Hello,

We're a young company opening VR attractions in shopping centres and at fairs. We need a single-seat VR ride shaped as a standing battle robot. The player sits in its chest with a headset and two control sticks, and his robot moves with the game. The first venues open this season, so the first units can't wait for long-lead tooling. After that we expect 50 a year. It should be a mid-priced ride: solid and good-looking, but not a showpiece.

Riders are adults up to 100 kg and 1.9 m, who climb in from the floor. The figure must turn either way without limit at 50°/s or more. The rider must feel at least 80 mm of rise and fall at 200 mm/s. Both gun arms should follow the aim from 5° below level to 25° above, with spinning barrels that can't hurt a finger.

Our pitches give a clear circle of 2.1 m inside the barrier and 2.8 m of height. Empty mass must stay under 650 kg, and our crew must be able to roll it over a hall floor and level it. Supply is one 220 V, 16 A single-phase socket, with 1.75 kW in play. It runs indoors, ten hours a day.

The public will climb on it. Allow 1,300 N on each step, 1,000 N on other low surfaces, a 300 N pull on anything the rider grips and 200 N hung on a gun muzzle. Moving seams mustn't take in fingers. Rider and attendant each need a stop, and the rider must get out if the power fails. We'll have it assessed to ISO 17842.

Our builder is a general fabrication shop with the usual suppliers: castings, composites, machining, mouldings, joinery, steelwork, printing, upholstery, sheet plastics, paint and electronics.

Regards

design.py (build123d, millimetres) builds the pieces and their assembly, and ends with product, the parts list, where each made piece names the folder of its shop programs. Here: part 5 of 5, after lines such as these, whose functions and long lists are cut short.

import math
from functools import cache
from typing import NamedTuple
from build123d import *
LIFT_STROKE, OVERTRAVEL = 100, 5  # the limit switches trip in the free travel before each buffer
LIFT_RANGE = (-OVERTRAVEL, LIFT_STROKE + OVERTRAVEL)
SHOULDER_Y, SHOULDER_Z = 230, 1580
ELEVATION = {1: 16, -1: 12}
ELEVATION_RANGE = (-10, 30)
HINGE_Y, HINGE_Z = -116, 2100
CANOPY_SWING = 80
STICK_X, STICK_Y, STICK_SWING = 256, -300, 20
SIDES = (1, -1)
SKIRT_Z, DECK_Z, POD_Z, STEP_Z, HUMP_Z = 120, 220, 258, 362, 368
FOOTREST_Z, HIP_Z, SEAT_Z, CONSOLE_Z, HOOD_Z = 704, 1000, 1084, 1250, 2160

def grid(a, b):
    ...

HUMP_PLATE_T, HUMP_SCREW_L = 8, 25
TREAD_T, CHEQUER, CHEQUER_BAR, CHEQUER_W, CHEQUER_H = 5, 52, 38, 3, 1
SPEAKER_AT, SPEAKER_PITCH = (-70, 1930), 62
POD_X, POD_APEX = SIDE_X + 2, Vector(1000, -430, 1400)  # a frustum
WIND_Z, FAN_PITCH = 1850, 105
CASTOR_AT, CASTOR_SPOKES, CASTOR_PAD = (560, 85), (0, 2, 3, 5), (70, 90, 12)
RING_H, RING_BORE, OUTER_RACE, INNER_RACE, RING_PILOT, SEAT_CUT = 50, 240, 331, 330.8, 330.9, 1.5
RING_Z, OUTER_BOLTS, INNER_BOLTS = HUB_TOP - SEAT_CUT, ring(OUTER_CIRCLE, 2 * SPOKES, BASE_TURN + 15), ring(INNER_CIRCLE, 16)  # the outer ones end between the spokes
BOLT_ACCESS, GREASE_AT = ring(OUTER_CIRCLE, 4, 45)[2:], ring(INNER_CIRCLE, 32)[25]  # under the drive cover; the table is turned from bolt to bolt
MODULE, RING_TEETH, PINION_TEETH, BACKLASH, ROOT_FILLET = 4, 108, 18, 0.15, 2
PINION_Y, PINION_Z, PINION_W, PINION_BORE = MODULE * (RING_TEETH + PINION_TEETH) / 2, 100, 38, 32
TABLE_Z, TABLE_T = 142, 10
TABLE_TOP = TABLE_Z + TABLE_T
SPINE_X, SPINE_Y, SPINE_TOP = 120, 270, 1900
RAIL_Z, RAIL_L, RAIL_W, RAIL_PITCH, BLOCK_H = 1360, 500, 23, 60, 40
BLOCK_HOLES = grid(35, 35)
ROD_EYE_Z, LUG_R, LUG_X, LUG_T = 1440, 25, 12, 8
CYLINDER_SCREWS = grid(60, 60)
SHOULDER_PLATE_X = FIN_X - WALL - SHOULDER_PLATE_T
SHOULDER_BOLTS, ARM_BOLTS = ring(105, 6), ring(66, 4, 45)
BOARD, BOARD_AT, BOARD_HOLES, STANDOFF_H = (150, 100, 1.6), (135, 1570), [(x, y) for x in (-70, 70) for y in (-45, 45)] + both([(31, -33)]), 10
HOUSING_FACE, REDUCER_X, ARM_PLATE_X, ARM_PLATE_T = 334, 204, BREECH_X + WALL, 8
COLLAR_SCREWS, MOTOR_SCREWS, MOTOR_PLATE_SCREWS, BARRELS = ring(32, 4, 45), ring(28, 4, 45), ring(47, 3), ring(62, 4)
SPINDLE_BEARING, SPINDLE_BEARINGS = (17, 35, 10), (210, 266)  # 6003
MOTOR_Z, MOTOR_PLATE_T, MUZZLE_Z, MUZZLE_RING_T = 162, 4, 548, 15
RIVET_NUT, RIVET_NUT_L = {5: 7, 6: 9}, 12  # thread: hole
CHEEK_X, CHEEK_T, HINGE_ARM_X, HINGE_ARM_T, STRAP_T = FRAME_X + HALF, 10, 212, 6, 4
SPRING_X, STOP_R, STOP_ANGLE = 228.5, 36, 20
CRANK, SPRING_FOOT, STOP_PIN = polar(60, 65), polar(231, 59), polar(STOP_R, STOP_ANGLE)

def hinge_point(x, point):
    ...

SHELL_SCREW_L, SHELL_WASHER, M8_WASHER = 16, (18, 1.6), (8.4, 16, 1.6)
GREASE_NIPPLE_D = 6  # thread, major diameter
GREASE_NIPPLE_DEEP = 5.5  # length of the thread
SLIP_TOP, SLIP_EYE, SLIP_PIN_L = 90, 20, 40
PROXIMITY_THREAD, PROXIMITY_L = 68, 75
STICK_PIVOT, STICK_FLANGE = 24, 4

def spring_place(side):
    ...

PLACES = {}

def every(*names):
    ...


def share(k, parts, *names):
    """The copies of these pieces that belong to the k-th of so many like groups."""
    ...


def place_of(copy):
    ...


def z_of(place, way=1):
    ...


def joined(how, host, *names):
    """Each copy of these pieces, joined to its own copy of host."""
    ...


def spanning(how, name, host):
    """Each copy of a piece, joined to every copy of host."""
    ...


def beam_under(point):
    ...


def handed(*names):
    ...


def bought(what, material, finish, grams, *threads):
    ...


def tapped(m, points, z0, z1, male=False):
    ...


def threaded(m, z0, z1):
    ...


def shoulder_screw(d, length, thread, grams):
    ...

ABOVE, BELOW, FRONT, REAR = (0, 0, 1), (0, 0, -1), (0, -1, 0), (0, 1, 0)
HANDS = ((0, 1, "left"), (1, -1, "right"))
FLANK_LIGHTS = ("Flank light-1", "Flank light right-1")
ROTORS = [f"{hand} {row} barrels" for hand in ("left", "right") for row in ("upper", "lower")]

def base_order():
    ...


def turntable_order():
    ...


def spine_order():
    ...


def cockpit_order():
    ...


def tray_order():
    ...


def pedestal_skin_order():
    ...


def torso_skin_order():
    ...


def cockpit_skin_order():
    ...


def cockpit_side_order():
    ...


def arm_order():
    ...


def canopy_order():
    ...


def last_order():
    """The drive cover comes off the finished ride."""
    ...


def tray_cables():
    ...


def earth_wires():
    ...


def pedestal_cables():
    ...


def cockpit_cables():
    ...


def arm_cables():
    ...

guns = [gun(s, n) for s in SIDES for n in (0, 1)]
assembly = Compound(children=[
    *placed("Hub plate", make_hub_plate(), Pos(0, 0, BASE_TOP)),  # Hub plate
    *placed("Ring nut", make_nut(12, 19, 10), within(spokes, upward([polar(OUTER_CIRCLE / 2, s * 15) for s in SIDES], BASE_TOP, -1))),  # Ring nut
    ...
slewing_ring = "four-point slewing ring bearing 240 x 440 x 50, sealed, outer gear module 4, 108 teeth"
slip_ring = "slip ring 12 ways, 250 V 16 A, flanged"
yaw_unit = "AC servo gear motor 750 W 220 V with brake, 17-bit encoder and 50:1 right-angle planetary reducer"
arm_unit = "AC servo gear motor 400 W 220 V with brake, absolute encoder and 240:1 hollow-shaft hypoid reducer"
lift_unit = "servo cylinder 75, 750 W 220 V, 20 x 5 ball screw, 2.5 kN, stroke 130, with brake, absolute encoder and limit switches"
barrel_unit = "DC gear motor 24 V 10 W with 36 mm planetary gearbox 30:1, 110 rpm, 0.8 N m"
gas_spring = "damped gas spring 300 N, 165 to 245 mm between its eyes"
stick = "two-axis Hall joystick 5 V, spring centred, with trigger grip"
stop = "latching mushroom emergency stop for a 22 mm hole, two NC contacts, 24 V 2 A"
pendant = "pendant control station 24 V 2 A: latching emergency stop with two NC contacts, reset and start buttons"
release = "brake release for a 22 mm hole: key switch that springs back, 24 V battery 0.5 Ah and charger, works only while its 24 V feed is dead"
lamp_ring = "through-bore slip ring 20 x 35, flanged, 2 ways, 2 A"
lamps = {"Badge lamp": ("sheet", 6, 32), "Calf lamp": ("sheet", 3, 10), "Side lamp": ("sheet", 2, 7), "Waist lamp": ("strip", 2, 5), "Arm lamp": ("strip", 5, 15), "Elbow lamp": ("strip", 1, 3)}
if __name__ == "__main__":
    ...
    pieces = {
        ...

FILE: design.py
        "Pendant connector": bought("circular panel connector M20, 24 V 5 A, 7 poles: two stop channels, reset and start", "brass", "nickel", 60, threaded(20, 0, -14)),
        "Main switch": bought("cased lockable main switch with two-pole circuit breaker 250 V 16 A, 30 mA residual-current trip and CEE inlet", "PC", "grey plastic", 1100),
        "Pendant": bought(pendant, "PC", "yellow plastic", 380),
        "Pendant stop": bought(pendant, "PA6", "red plastic", 35),
        "Ring nut": bought("hexagon weld nut DIN929 M12", "steel", "steel", 14, tapped(12, [(0, 0)], 0, 10)),
        "Grease nipple": bought("grease nipple M6, DIN 71412 A, straight", "zinc steel", "zinc steel", 3.1, threaded(GREASE_NIPPLE_D, -GREASE_NIPPLE_DEEP, 0)),
        "Torque arm bush": {**bought("soft anti-vibration grommet for a 20 mm hole and an 8 mm pin", "rubber", "black rubber", 2), "flexible": True},
        "Torque arm screw": shoulder_screw(8, SLIP_PIN_L, 11, 23),
        "Slewing ring outer": bought(slewing_ring, "alloy steel", "steel", 18000),
        "Slewing ring inner": bought(slewing_ring, "alloy steel", "steel", 13000, tapped(12, INNER_BOLTS, RING_H, RING_H - 24), tapped(6, [GREASE_AT], RING_H, RING_H - 10)),
        "Slip ring stator": bought(slip_ring, "aluminium", "aluminium", 420),
        "Slip ring rotor": bought(slip_ring, "aluminium", "black plastic", 160),
        "Yaw gear motor": bought(yaw_unit, "aluminium and steel", "black paint", 10500),
        "Yaw output shaft": bought(yaw_unit, "steel", "steel", 750, tapped(10, [(0, 0)], 1, 24)),
        "Connector nut": bought("panel nut M20 x 1.5", "brass", "nickel", 8, tapped(20, [(0, 0)], 0, 5)),
        "Earth stud": bought("earthing screw M6 with captive toothed washer and ring terminal", "brass", "brass", 7, threaded(6, 0, -6)),
        **{name: bought(f"knurled blind rivet nut M{m}, flush head", "steel", "zinc steel", grams, tapped(m, [(0, 0)], -3, -RIVET_NUT_L))
           for name, m, grams in (("Rivet nut", 6, 3), ("Footrest nut", 5, 1.6))},
        **{name: bought(f"ribbed push-in plug for a {size}", "PP", "black plastic", grams)
           for name, size, grams in (("Tube plug", "40 x 40 tube", 8), ("Armrest plug", "40 x 40 tube, with a cable grommet", 8), ("Beam plug", "80 x 40 tube", 15))},
        "Belt sleeve": bought("spacer sleeve 10.5 x 16 x 42", "steel", "zinc steel", 38),
        "Belt nut": bought("hexagon weld nut DIN929 M10", "steel", "steel", 10, tapped(10, [(0, 0)], 0, 8)),
        "Pinion key": bought("parallel key DIN6885 A 10 x 8 x 32", "steel C45", "steel", 19),
        "Shoulder key": bought("parallel key DIN6885 A 8 x 7 x 70", "steel C45", "steel", 30),
        "Pinion washer": bought("shaft end washer 10.5 x 40 x 4", "steel", "zinc steel", 37),
        **{name: bought(f"spacer sleeve 8.2 x 14 x {length}", "PA6", "black plastic", grams) for name, length, grams in (("Spring spacer", 13, 1.5), ("Crank spacer", 5, 0.6))},
        "Lock spacer": bought("spacer sleeve 5.3 x 15 x 11", "aluminium", "aluminium", 5),
        "Shoulder circlip": {**bought("external circlip DIN471 30 x 1.5", "spring steel", "blackened steel", 4), "flexible": True},
        "Spindle circlip": {**bought("external circlip DIN471 17 x 1", "spring steel", "blackened steel", 0.8), "flexible": True},
        "Home switch": bought("inductive proximity switch M12, 24 V, 4 mm", "brass", "nickel", 36, threaded(12, 0, PROXIMITY_THREAD)),
        "Canopy switch": bought("coded safety switch with holding magnet 500 N, 24 V 6 W, two outputs", "steel and PBT", "black plastic", 380),
        "Lock target": bought("coded self-aligning armature for a safety switch with holding magnet, M6 stud", "steel", "nickel", 48, threaded(6, 0, -STRAP_T)),
        "Rail": bought("linear guide rail size 25, 500 long", "bearing steel", "ground steel", 1605),
        "Rail block": bought("ball carriage for a size 25 linear guide, 26.5 kN", "bearing steel", "ground steel", 510, tapped(6, BLOCK_HOLES, BLOCK_H, BLOCK_H - 8)),
        "Lift cylinder": bought(lift_unit, "aluminium and steel", "aluminium", 9000, tapped(8, CYLINDER_SCREWS, 0, 18)),
        "Lift rod": bought(lift_unit, "steel", "chrome", 1900),
        "Buffer": bought("polyurethane buffer 40 x 23, 90 Shore A, M8 stud", "rubber", "black rubber", 62, threaded(8, 0, -8)),
        "Lift pin": shoulder_screw(16, 40, 18, 115), "Hinge pin": shoulder_screw(16, 10, 18, 66), "Stop pin": shoulder_screw(8, 10, 11, 11),
        "Spring foot pin": shoulder_screw(8, 25, 11, 17), "Crank pin": shoulder_screw(8, 16, 6, 12),  # its thread is cut flush with the hinge arm
        "Hinge bush": bought("flanged plain bush 16 x 18 x 6, flange 24 x 1, plastic", "acetal", "black plastic", 1.5),
        "Gas spring tube": bought(gas_spring, "steel", "black paint", 95),
        "Gas spring rod": bought(gas_spring, "steel", "chrome", 65),
        "Arm gear motor": bought(arm_unit, "aluminium and steel", "grey paint", 6500, tapped(8, SHOULDER_BOLTS, SHOULDER_PLATE_X, SHOULDER_PLATE_X - 16)),
        "Arm output sleeve": bought(arm_unit, "steel", "steel", 1400),
        "Barrel motor": bought(barrel_unit, "steel and zinc", "steel", 397, tapped(3, MOTOR_SCREWS, 0, -7)),
        "Barrel motor shaft": bought(barrel_unit, "steel C45", "steel", 11),
        "Slip coupling": bought("friction slip coupling 26 x 36, 0.5 N m, D-bores 8 and 12", "aluminium and steel", "aluminium", 60),
        "Lamp ring stator": bought(lamp_ring, "ABS", "black plastic", 14),
        "Lamp ring rotor": bought(lamp_ring, "ABS", "black plastic", 8),
        "Muzzle lamp": bought("COB LED ring 96 x 110, 24 V 2 W, blue", "aluminium", "black paint", 10),
        **{name: bought(f"self-adhesive COB LED {kind}, cut to size, 24 V {watts} W, blue", "PET", "white plastic", grams) for name, (kind, watts, grams) in lamps.items()},
        **{name: bought("flexible LED neon strip 26 x 6, 24 V 4 W, blue, 380 long", "PVC", "#2fd0ff plastic", 70) for name in handed("Edge light")},
        "Stick base": bought(stick, "PA6", "black plastic", 220),
        "Stick gimbal": bought(stick, "acetal", "black plastic", 5),
        "Stick grip": bought(stick, "PA6", "black plastic", 150),
        "Stop button": bought(stop, "PA6", "red plastic", 35),
        "Stop contacts": bought(stop, "PA6", "black plastic", 40),
        "Release key": bought(release, "steel", "nickel", 35),
        "Release unit": bought(release, "PA6", "black plastic", 300),
        "Drive cover screw": bought("button head screw M6 x 25 with a captive 18 mm washer", "steel", "blackened steel", 9, threaded(6, 0, SHELL_WASHER[1] - HUMP_SCREW_L)),
        "Speaker": bought("full-range loudspeaker 76 x 76 x 38, 4 ohm, 15 W", "steel", "black paint", 280, tapped(4, grid(SPEAKER_PITCH, SPEAKER_PITCH), 0, 5)),
        "Fan": bought("axial fan 120 x 120 x 25, 24 V 4 W, M4 inserts", "PBT", "black plastic", 160, tapped(4, grid(FAN_PITCH, FAN_PITCH), 0, 25)),
        "Shaker": bought("bass shaker 70 mm, 4 ohm, 25 W, M6 stud", "steel", "black paint", 450, threaded(6, 0, -6)),
        "Lap belt": bought("two-point lap belt with anchor plates and buckle switch", "polyester and steel", "black plastic", 480),
        "Headset": bought("tethered VR headset, 5 V", "ABS", "dark grey plastic", 550),
        "Standoff": bought("hexagon standoff M3 x 10, male-female", "brass", "brass", 2, threaded(3, 0, -6), tapped(3, [(0, 0)], STANDOFF_H, 3)),
        "Computer": bought("industrial computer with graphics card and motion controller, 220 V 400 W", "steel", "dark grey paint", 4500),
        "Amplifier": bought("audio amplifier 4 x 25 W, 24 V", "aluminium", "black paint", 350),
        "Main servo drive": bought("servo drive 750 W 220 V, 15 A peak, with safe torque off, brake output and a relay that shorts the motor's windings when power is off", "aluminium", "grey plastic", 1300),
        "Arm servo drive": bought("servo drive 400 W 220 V, 9 A peak, with safe torque off and brake output", "aluminium", "grey plastic", 800),
        "Control supply": bought("switch-mode power supply with fixing ears, 220 V to 24 V, 14.6 A", "aluminium", "aluminium", 760),
        "Light supply": bought("switch-mode power supply with fixing ears, 220 V to 24 V, 6.5 A", "aluminium", "aluminium", 480),
        "Safety relay": bought("two-channel safety relay 24 V with delayed contacts", "PA6", "yellow plastic", 200),
        "Contactor": bought("three-pole contactor 250 V 18 A, coil 24 V", "PA6", "grey plastic", 350),
        "Breaker": bought("two-pole circuit breaker and service switch 16 A with 30 mA residual-current trip", "PA6", "white plastic", 220),
        "Mains filter": bought("mains filter 250 V 16 A", "steel", "zinc steel", 250),
        "Fuse block": bought("fused distribution block 24 V, six ways: fuses 1 A, 1 A, 2 A, 4 A, 4 A and 5 A", "PA6", "grey plastic", 110),
    }

    for name in ("Hood", "Canopy"):
        pieces[name]["inside"] = "black paint"

    bodies = {
        "base": every("Hub plate", "Base spoke", "Foot block", "Castor pad", "Base cover", "Base rim", "Home target", "Home target nut", "Leveller", "Leveller nut", "Castor fork", "Castor wheel",
                      "Mains connector", "Pendant connector", "Connector nut", "Main switch", "Pendant", "Pendant stop", "Gear guard", "Hub grommet",
                      "Slewing ring outer", "Ring bolt", "Ring nut", "Slip ring stator", "Slip ring screw") + ["Earth stud-1"],
        "pinion": every("Yaw output shaft", "Pinion", "Pinion key", "Pinion washer", "Pinion screw"),
        "cockpit": every("Seat rail", "Seat knee", "Cross tube", "Seat plate", "Upright", "Hanger", "Foot rail", "Top arm", "Armrest spacer", "Armrest tube", "Console plate", "Post knee", "Side post",
                         "Top tie", "Sill stud", "Shoulder stud", "Hood stud", "Carriage plate", "Lift lug", "Rivet nut", "Footrest nut", "Tube plug", "Armrest plug", "Belt sleeve",
                         "Shaker", "Rail block", "Block screw", "Lift rod", "Lift pin", "Lift pin nut",
                         "Seat pan", "Pan screw", "Seat cushion", "Tub", "Tub screw", "Back cushion", "Lap belt", "Belt bolt", "Calf panel", "Calf screw", "Calf bezel", "Calf light",
                         "Calf lamp", "Footrest", "Footrest tread", "Footrest screw", "Stick base", "Stick screw", "Pod boss", "Side liner", "Liner screw", "Speaker", "Speaker screw",
                         "Side screw", "Side lamp", "Flank light", "Flank light right", "Waist lamp", "Waist light", "Headset", "Apron", "Belt nut", "Pod stay", "Pod plate", "Stay bolt", "Hand pod screw", "Hood", "Brow", "Hood screw", "Hinge cheek", "Cheek bolt",
                         "Hinge pin", "Stop pin", "Spring foot pin", "Spring spacer", "Canopy switch", "Lock spacer", "Lock screw", *handed("Console", "Hand pod", "Cockpit side", "Hinge cap"))
        + share(2, 3, "Fan", "Fan screw") + every("Stop button")[:2] + every("Stop contacts")[:2] + every("Lock nut")[2:] + ["Earth stud-4"],
        "canopy": every("Hinge arm", "Hinge bush", "Crank pin", "Crank spacer", "Canopy strap", "Canopy hoop", "Canopy tab", "Lock target", "Canopy", "Canopy screw", "Window rim", "Chin"),
    }
    for k, _, hand in HANDS:
        bodies[f"{hand} arm"] = every(f"Breech cover {hand}", f"Arm shell {hand}", f"Elbow pod {hand}") + share(
            k, 2, "Arm output sleeve", "Shoulder bearing inner", "Shoulder shaft", "Shoulder spacer", "Shoulder key", "Shoulder circlip", "Arm plate", "Arm rib", "Arm bolt", "Gun plate", "Shoulder grommet", "Cannon grommet", "Arm stud", "Elbow stud",
            "Breech screw", "Ammo belt", "Belt toe", "Arm liner", "Arm screw", "Arm light", "Arm lamp", "Elbow screw", "Elbow light", "Elbow lamp", "Elbow rib", "Cannon collar",
            "Collar screw", "Cannon sleeve", "Sleeve screw", "Cannon housing", "Motor plate", "Motor plate screw", "Barrel motor", "Motor screw", "Spindle bearing outer", "Lamp ring stator")
        for body, name in (("gimbal", "Stick gimbal"), ("stick", "Stick grip"), ("spring tube", "Gas spring tube"), ("spring rod", "Gas spring rod")):
            bodies[f"{hand} {body}"] = share(k, 2, name)
    for n, name in enumerate(ROTORS):
        bodies[name] = share(n, 4, "Barrel motor shaft", "Slip coupling", "Spindle bearing inner", "Spindle", "Spindle spacer", "Spindle circlip", "Lamp ring rotor", "Rotor hub", "Hub screw", "Barrel", "Muzzle ring",
                             "Muzzle lamp", "Muzzle disc")
    bodies["turntable"] = [copy for copy in every(*PLACES) if not any(copy in copies for copies in bodies.values())]

    # MIG welds. Trim is bonded with methacrylate adhesive, cushions with contact adhesive. Screws in steel and aluminium have medium thread locker.
    joins = [
        *joined("weld", "Hub plate", "Base spoke", "Ring nut"), *joined("weld", "Base spoke", "Foot block"), *joined("weld", "Base cover", "Base spoke", "Base rim", "Gear guard"),
        *[[f"Castor pad-{n + 1}", f"Foot block-{k + 1}", "weld"] for n, k in enumerate(CASTOR_SPOKES)],
        *joined("weld", "Chord rib", "Cross rib"), *joined("weld", "Long beam", "Cross rib", "Pod bracket"), *[[rib, end, "weld"] for rib in every("Chord rib") for end in ("Step beam-1", "Middle rib-1", "End beam-2")],
        *joined("weld", "Table plate", "Long beam", "Step beam", "Chord rib", "Cross rib", "Middle rib", "Drive cover stud"), *spanning("weld", "End beam", "Long beam"), *spanning("weld", "Step beam", "Long beam"),
        *[[a, b, "weld"] for a, b in zip(every("Step leg"), ["End beam-1"] * 2 + ["Step beam-1"] * 2)], *joined("weld", "Step plate", "Step leg"), *joined("weld", "Long beam", "Foot stud"),
        *[[copy, beam_under(place_of(copy).position), "weld"] for copy in every("Deck stud")],
        *[[a, b, "weld"] for a, b in zip(every("Deck rib"), [beam for beam in ("End beam-1", "Long beam-1", "Long beam-2", "End beam-1") for _ in SIDES])],
        *joined("weld", "Leg post", "Post flange", "Ankle stud", "Thigh stud"), *joined("weld", "Hip plate", "Spine tube", "Spine gusset", "Shoulder plate"),
        *joined("weld", "Spine tube", "Spine gusset", "Rail pad", "Tray stud"), *joined("weld", "Shoulder beam", "Spine tube", "Shoulder plate"), *joined("weld", "Stop bridge", "Spine tube"),
        *joined("weld", "Shoulder plate", "Flank stud"), *joined("weld", "Tray", "Rear cover stud"),
        *[[cross, rail, "weld"] for cross, host in zip(every("Cross tube"), ("Seat rail", "Seat rail", "Upright", "Foot rail", "Foot rail")) for rail in every(host)],
        *[["Seat plate-1", cross, "weld"] for cross in every("Cross tube")[:2]], *[[copy, "Cross tube-3", "weld"] for copy in every("Hood stud")],
        *joined("weld", "Seat rail", "Upright", "Hanger", "Belt nut", "Seat knee"), *joined("weld", "Hanger", "Foot rail"), *joined("weld", "Upright", "Top arm", "Armrest spacer", "Seat knee"),
        *joined("weld", "Armrest tube", "Armrest spacer", "Console plate", "Post knee"), *joined("weld", "Side post", "Post knee", "Top tie", "Sill stud", "Shoulder stud"),
        *joined("weld", "Top arm", "Top tie"), *joined("weld", "Carriage plate", "Upright", "Lift lug"), *joined("weld", "Apron", "Seat rail"), *joined("weld", "Pod stay", "Pod plate"),
        *joined("weld", "Canopy strap", "Hinge arm", "Canopy tab"), *joined("weld", "Canopy hoop", "Canopy strap"),
        *joined("weld", "Arm plate", "Gun plate", "Arm rib", "Arm stud", "Elbow stud"), *joined("weld", "Gun plate", "Arm rib"),
        *joined("glue", "Shoulder housing", "Shoulder bearing outer"), *joined("press", "Shoulder shaft", "Shoulder bearing inner"), *joined("press", "Hinge arm", "Hinge bush"),
        *joined("press", "Leg post", "Post grommet"), *joined("press", "Tray", "Tray grommet"), *joined("press", "Arm plate", "Shoulder grommet"), *joined("press", "Gun plate", "Cannon grommet"),
        *joined("press", "Hub plate", "Hub grommet"), *joined("press", "Chord rib", "Rib grommet"), *joined("press", "Hip plate", "Hip grommet"), *joined("press", "Torque arm bush", "Slip ring rotor", "Torque arm screw"),
        *[[nut, host, "crimp"] for k, host in enumerate(every("Seat rail", "Upright", "Hanger", "Side post")) for nut in share(k, 8, "Rivet nut")], *joined("crimp", "Foot rail", "Footrest nut"),
        *[[plug, host, "press"] for plug, host in zip(every("Tube plug", "Armrest plug"), every("Seat rail", "Foot rail", "Upright", "Top arm", "Armrest tube", "Armrest tube"))],
        *joined("press", "End beam", "Beam plug"),
        *joined("glue", "Cannon housing", "Spindle bearing outer"), *joined("press", "Spindle", "Spindle bearing inner", "Rotor hub"),
        *joined("glue", "Cannon housing", "Lamp ring stator"), *joined("glue", "Spindle", "Lamp ring rotor"), *joined("glue", "Rotor hub", "Barrel"), *joined("glue", "Muzzle ring", "Barrel", "Muzzle lamp", "Muzzle disc"),
        *joined("glue", "Step housing", "Step fascia", "Step band", "Badge", "Badge lamp"), *joined("glue", "Calf panel", "Calf bezel", "Calf light", "Calf lamp"),
        *joined("glue", "Leg half left", "Calf pad left", "Knee guard", "Knee clasp"), *joined("glue", "Leg half right", "Calf pad right"), *joined("glue", "Foot", "Ankle wheel", *handed("Foot cheek")),
        *joined("glue", "Seat pan", "Seat cushion"), *joined("glue", "Tub", "Back cushion"), *joined("glue", "Hood", "Brow"), *joined("glue", "Canopy", "Canopy strap", "Window rim", "Chin"),
        *joined("glue", "Fin plate", "Sight"), *joined("glue", "Heel spur", "Heel grille"), ["Headset-1", "Seat cushion-1", "rests"],
    ]
    for k, _, hand in HANDS:
        joins += [[copy, f"{host} {hand}-1", "glue"] for host, names in (
            ("Fin base", ("Fin plate", "Fin pivot")), ("Fin blade", ("Fin plate",)), ("Hand pod", ("Pod boss",)), ("Cockpit side", ("Side lamp", "Waist lamp", "Waist light")), ("Hinge cap", ("Hinge pin",)),
            ("Breech cover", ("Ammo belt", "Belt toe")), ("Arm shell", ("Arm liner", "Arm light", "Arm lamp")), ("Elbow pod", ("Elbow light", "Elbow lamp", "Elbow rib")))
            for copy in share(k, 2, *names)]
        joins += [[f"{a} {hand}-1", f"{b} {hand}-1", "glue"] for a, b in (("Edge light", "Deck"), ("Hip cap", "Flank"))] + [[FLANK_LIGHTS[k], f"Cockpit side {hand}-1", "glue"]]
        joins += [[copy, f"Leg half {hand}-{k + 1}", "glue"] for copy in (f"Thigh pad {hand}-1", *share(k, 2, "Ankle cap", "Heel spur"))]

    joints = [
        {"name": "yaw", "type": "hinge", "on": "base", "moves": "turntable", "at": [0, 0, TABLE_Z], "axis": [0, 0, 1]},
        {"name": "pinion", "type": "hinge", "on": "turntable", "moves": "pinion", "at": [0, PINION_Y, TABLE_TOP], "axis": [0, 0, 1]},
        {"name": "lift", "type": "slide", "on": "turntable", "moves": "cockpit", "at": [0, SPINE_Y, ROD_EYE_Z], "axis": [0, 0, 1], "range": list(LIFT_RANGE)},
        # the gas in both springs holds it open, and shut past centre
        {"name": "canopy", "type": "hinge", "on": "cockpit", "moves": "canopy", "at": [0, HINGE_Y, HINGE_Z], "axis": [-1, 0, 0], "range": [0, CANOPY_SWING],
         "holds_by": ["Gas spring tube-1", "Gas spring rod-1"]},
    ]
    for k, s, hand in HANDS:
        spring = spring_place(s)
        pivot = {"type": "hinge", "at": [s * STICK_X, STICK_Y, CONSOLE_Z + STICK_PIVOT], "range": [-STICK_SWING, STICK_SWING]}
        joints += [
            {"name": f"{hand} arm", "type": "hinge", "on": "turntable", "moves": f"{hand} arm", "at": [s * HOUSING_FACE, SHOULDER_Y, SHOULDER_Z], "axis": [-1, 0, 0],
             "range": [end - ELEVATION[s] for end in ELEVATION_RANGE]},
            {"name": f"{hand} stick push", "on": "cockpit", "moves": f"{hand} gimbal", "axis": [1, 0, 0], "holds_by": share(k, 2, "Stick base", "Stick gimbal"), **pivot},
            {"name": f"{hand} stick lean", "on": f"{hand} gimbal", "moves": f"{hand} stick", "axis": [0, 1, 0], "holds_by": share(k, 2, "Stick gimbal", "Stick grip"), **pivot},
            {"name": f"{hand} spring swing", "type": "hinge", "on": "cockpit", "moves": f"{hand} spring rod", "at": list(spring.position), "axis": [1, 0, 0]},
            {"name": f"{hand} spring stroke", "type": "slide", "on": f"{hand} spring rod", "moves": f"{hand} spring tube", "at": list(spring.position),
             "axis": list(spring.x_axis.direction), "range": [-6, 73]},
        ]
    joints += [{"name": name, "type": "hinge", "on": f"{name.split()[0]} arm", "moves": name, "at": list((place * Pos(0, 0, SPINDLE_BEARINGS[1])).position), "axis": z_of(place)}
               for name, place in zip(ROTORS, guns)]

    product = {
        "name": "Single-seat VR mech ride",
        "yearly": 50,
        "pieces": pieces,
        "bodies": bodies,
        "joins": joins,
        "joints": joints,
        "couples": [{"follows": "pinion", "drive": "yaw", "ratio": RING_TEETH / PINION_TEETH, "between": ["Pinion-1", "Slewing ring outer-1"]}],
        "loops": [{"between": [f"{hand} spring tube", "canopy"], "at": hinge_point(s * SPRING_X, CRANK), "axis": [1, 0, 0]} for _, s, hand in HANDS],
        "stops": [{"joint": "lift", "at": LIFT_RANGE[0], "between": ["Seat rail-1", "Buffer-1"]}, {"joint": "lift", "at": LIFT_RANGE[1], "between": ["Lift lug-1", "Buffer-3"]},
                  *[{"joint": "canopy", "at": end, "between": ["Hinge arm-1", "Stop pin-1"]} for end in (0, CANOPY_SWING)]],

        "drives": [
            # 2.39 N m x 50 x 6, less the gears' losses and held to the reducer's rating
            {"joint": "yaw", "by": ["Yaw gear motor-1", "Yaw output shaft-1"], "rated": 450, "peak": 900, "speed": 60, "brake": True},
            {"joint": "lift", "by": ["Lift cylinder-1", "Lift rod-1"], "rated": 2500, "peak": 5000, "speed": 250, "brake": True},
            *[{"joint": f"{hand} arm", "by": share(k, 2, "Arm gear motor", "Arm output sleeve"), "rated": 240, "peak": 400, "speed": 60, "brake": True} for k, _, hand in HANDS],
            # the coupling slips at 0.5 N m
            *[{"joint": name, "by": share(n, 4, "Barrel motor", "Barrel motor shaft"), "rated": 0.5, "peak": 0.5, "speed": 660} for n, name in enumerate(ROTORS)],
        ],
        # 220 V 16 A: main switch with its breaker and 30 mA trip on the floor, mains connector, slip ring, right post, breaker, filter;
        #   from there to the computer and both supplies, and through two poles of the contactor to the four servo drives.
        #   The earth core goes with it, and has studs on hub plate, table plate, tray and, through the loom, carriage plate. The arms carry 24 V only.
        # 24 V 14.6 A, control supply, by the fuse block: cover fans and release unit 1 A, canopy switches 1 A, safety relay and contactor coil 2 A, the drives' logic 4 A and brakes 4 A, amplifier 5 A.
        # 24 V 6.5 A, light supply: the effects board, and through it all lamps, the barrel motors and the wind fan, each output with a 1.5 A fuse.
        #   The barrel motors' rail runs through the contactor's third pole. 5 V 3 A, the computer's USB: sticks and headset.
        # Yaw motor, brake and encoder: main drive 1, hybrid cable down the left post. Home switch: that drive's input, the same way.
        # Lift motor, brake, encoder and limit switches: main drive 2, hybrid cable through the tray.
        # Arm motors, brakes and encoders: arm drives 1 and 2, hybrid cables through the tray.
        # Barrel motors and arm lamps: effects board, arm looms through the hollow shoulder shafts; muzzle lamps over the lamp rings.
        # Wind fan and cockpit lamps: effects board; loudspeakers and shakers: amplifier; sticks and headset: computer; all in the cockpit loom's hanging loop.
        # The pendant's stop (over the slip ring), the rider's two, the service stop, both canopy switches and the belt switch: safety relay, which stops the drives,
        #   drops the contactor and lets the brakes close, until the pendant's reset is pressed. The canopy's magnets hold while the contactor is in, and let go without power.
        # Release unit: with the power off, its key feeds the lift's brake from the battery, by main drive 2, whose relay shorts the motor's windings.
        "cables": [*tray_cables(), *pedestal_cables(), *cockpit_cables(), *arm_cables(), *earth_wires()],
        "beside": every("Main switch", "Pendant", "Pendant stop"),
        "tools": [{"on": "Seat pan-1", "at": [0, -60, SEAT_Z], "payload_kg": 100}],
        "carries": [{"on": ["Seat cushion-1"], "newtons": 1000}],
        "order": [*base_order(), *turntable_order(), *spine_order(), *pedestal_skin_order(), *cockpit_order(), *tray_order(), *cockpit_skin_order(), *canopy_order(),
                  *cockpit_side_order(), *torso_skin_order(), *arm_order(), *last_order()],
        "show": [
            {"move": {"canopy": CANOPY_SWING}, "seconds": 1.2},
            {"move": {"canopy": 0}, "seconds": 1.2},
            {"light": True, "seconds": 0.3},
            {"move": {"yaw": 50, "lift": LIFT_STROKE, "left arm": -22, "right arm": 16, "left stick push": 15, "right stick push": -15, **dict.fromkeys(ROTORS, 630)}, "seconds": 1.5},
            {"move": {"yaw": -35, "lift": 20, "left arm": 12, "right arm": -18, "left stick push": -15, "right stick push": 15, **dict.fromkeys(ROTORS, 1530)}, "seconds": 2.2},
            {"move": {"yaw": 0, "lift": 0, "left arm": 0, "right arm": 0, "left stick push": 0, "right stick push": 0, **dict.fromkeys(ROTORS, 2070)}, "seconds": 1.3},
        ],
        "spec": {"grams": 493000, "size": [None, None, 2500], "volts": 220, "watts": 1750,
                 "loads": [{"on": "Step tread-1", "newtons": 1300, "way": BELOW, "at": [0, -560, STEP_Z + TREAD_T]},
                           {"on": "Footrest tread-1", "newtons": 1300, "way": BELOW, "at": [0, -390, FOOTREST_Z + TREAD_T]},
                           {"on": "Rear deck-1", "newtons": 1000, "way": BELOW, "at": [100, 470, DECK_Z]},
                           {"on": "Side pod left-1", "newtons": 1000, "way": BELOW, "at": [590, 70, POD_Z]},
                           {"on": "Hand pod left-1", "newtons": 300, "way": FRONT, "at": [POD_X, -310, 1470]},
                           {"on": "Muzzle ring-2", "newtons": 200, "way": BELOW, "at": list((guns[1] * Pos(0, 0, MUZZLE_Z)).position)}]},
    }
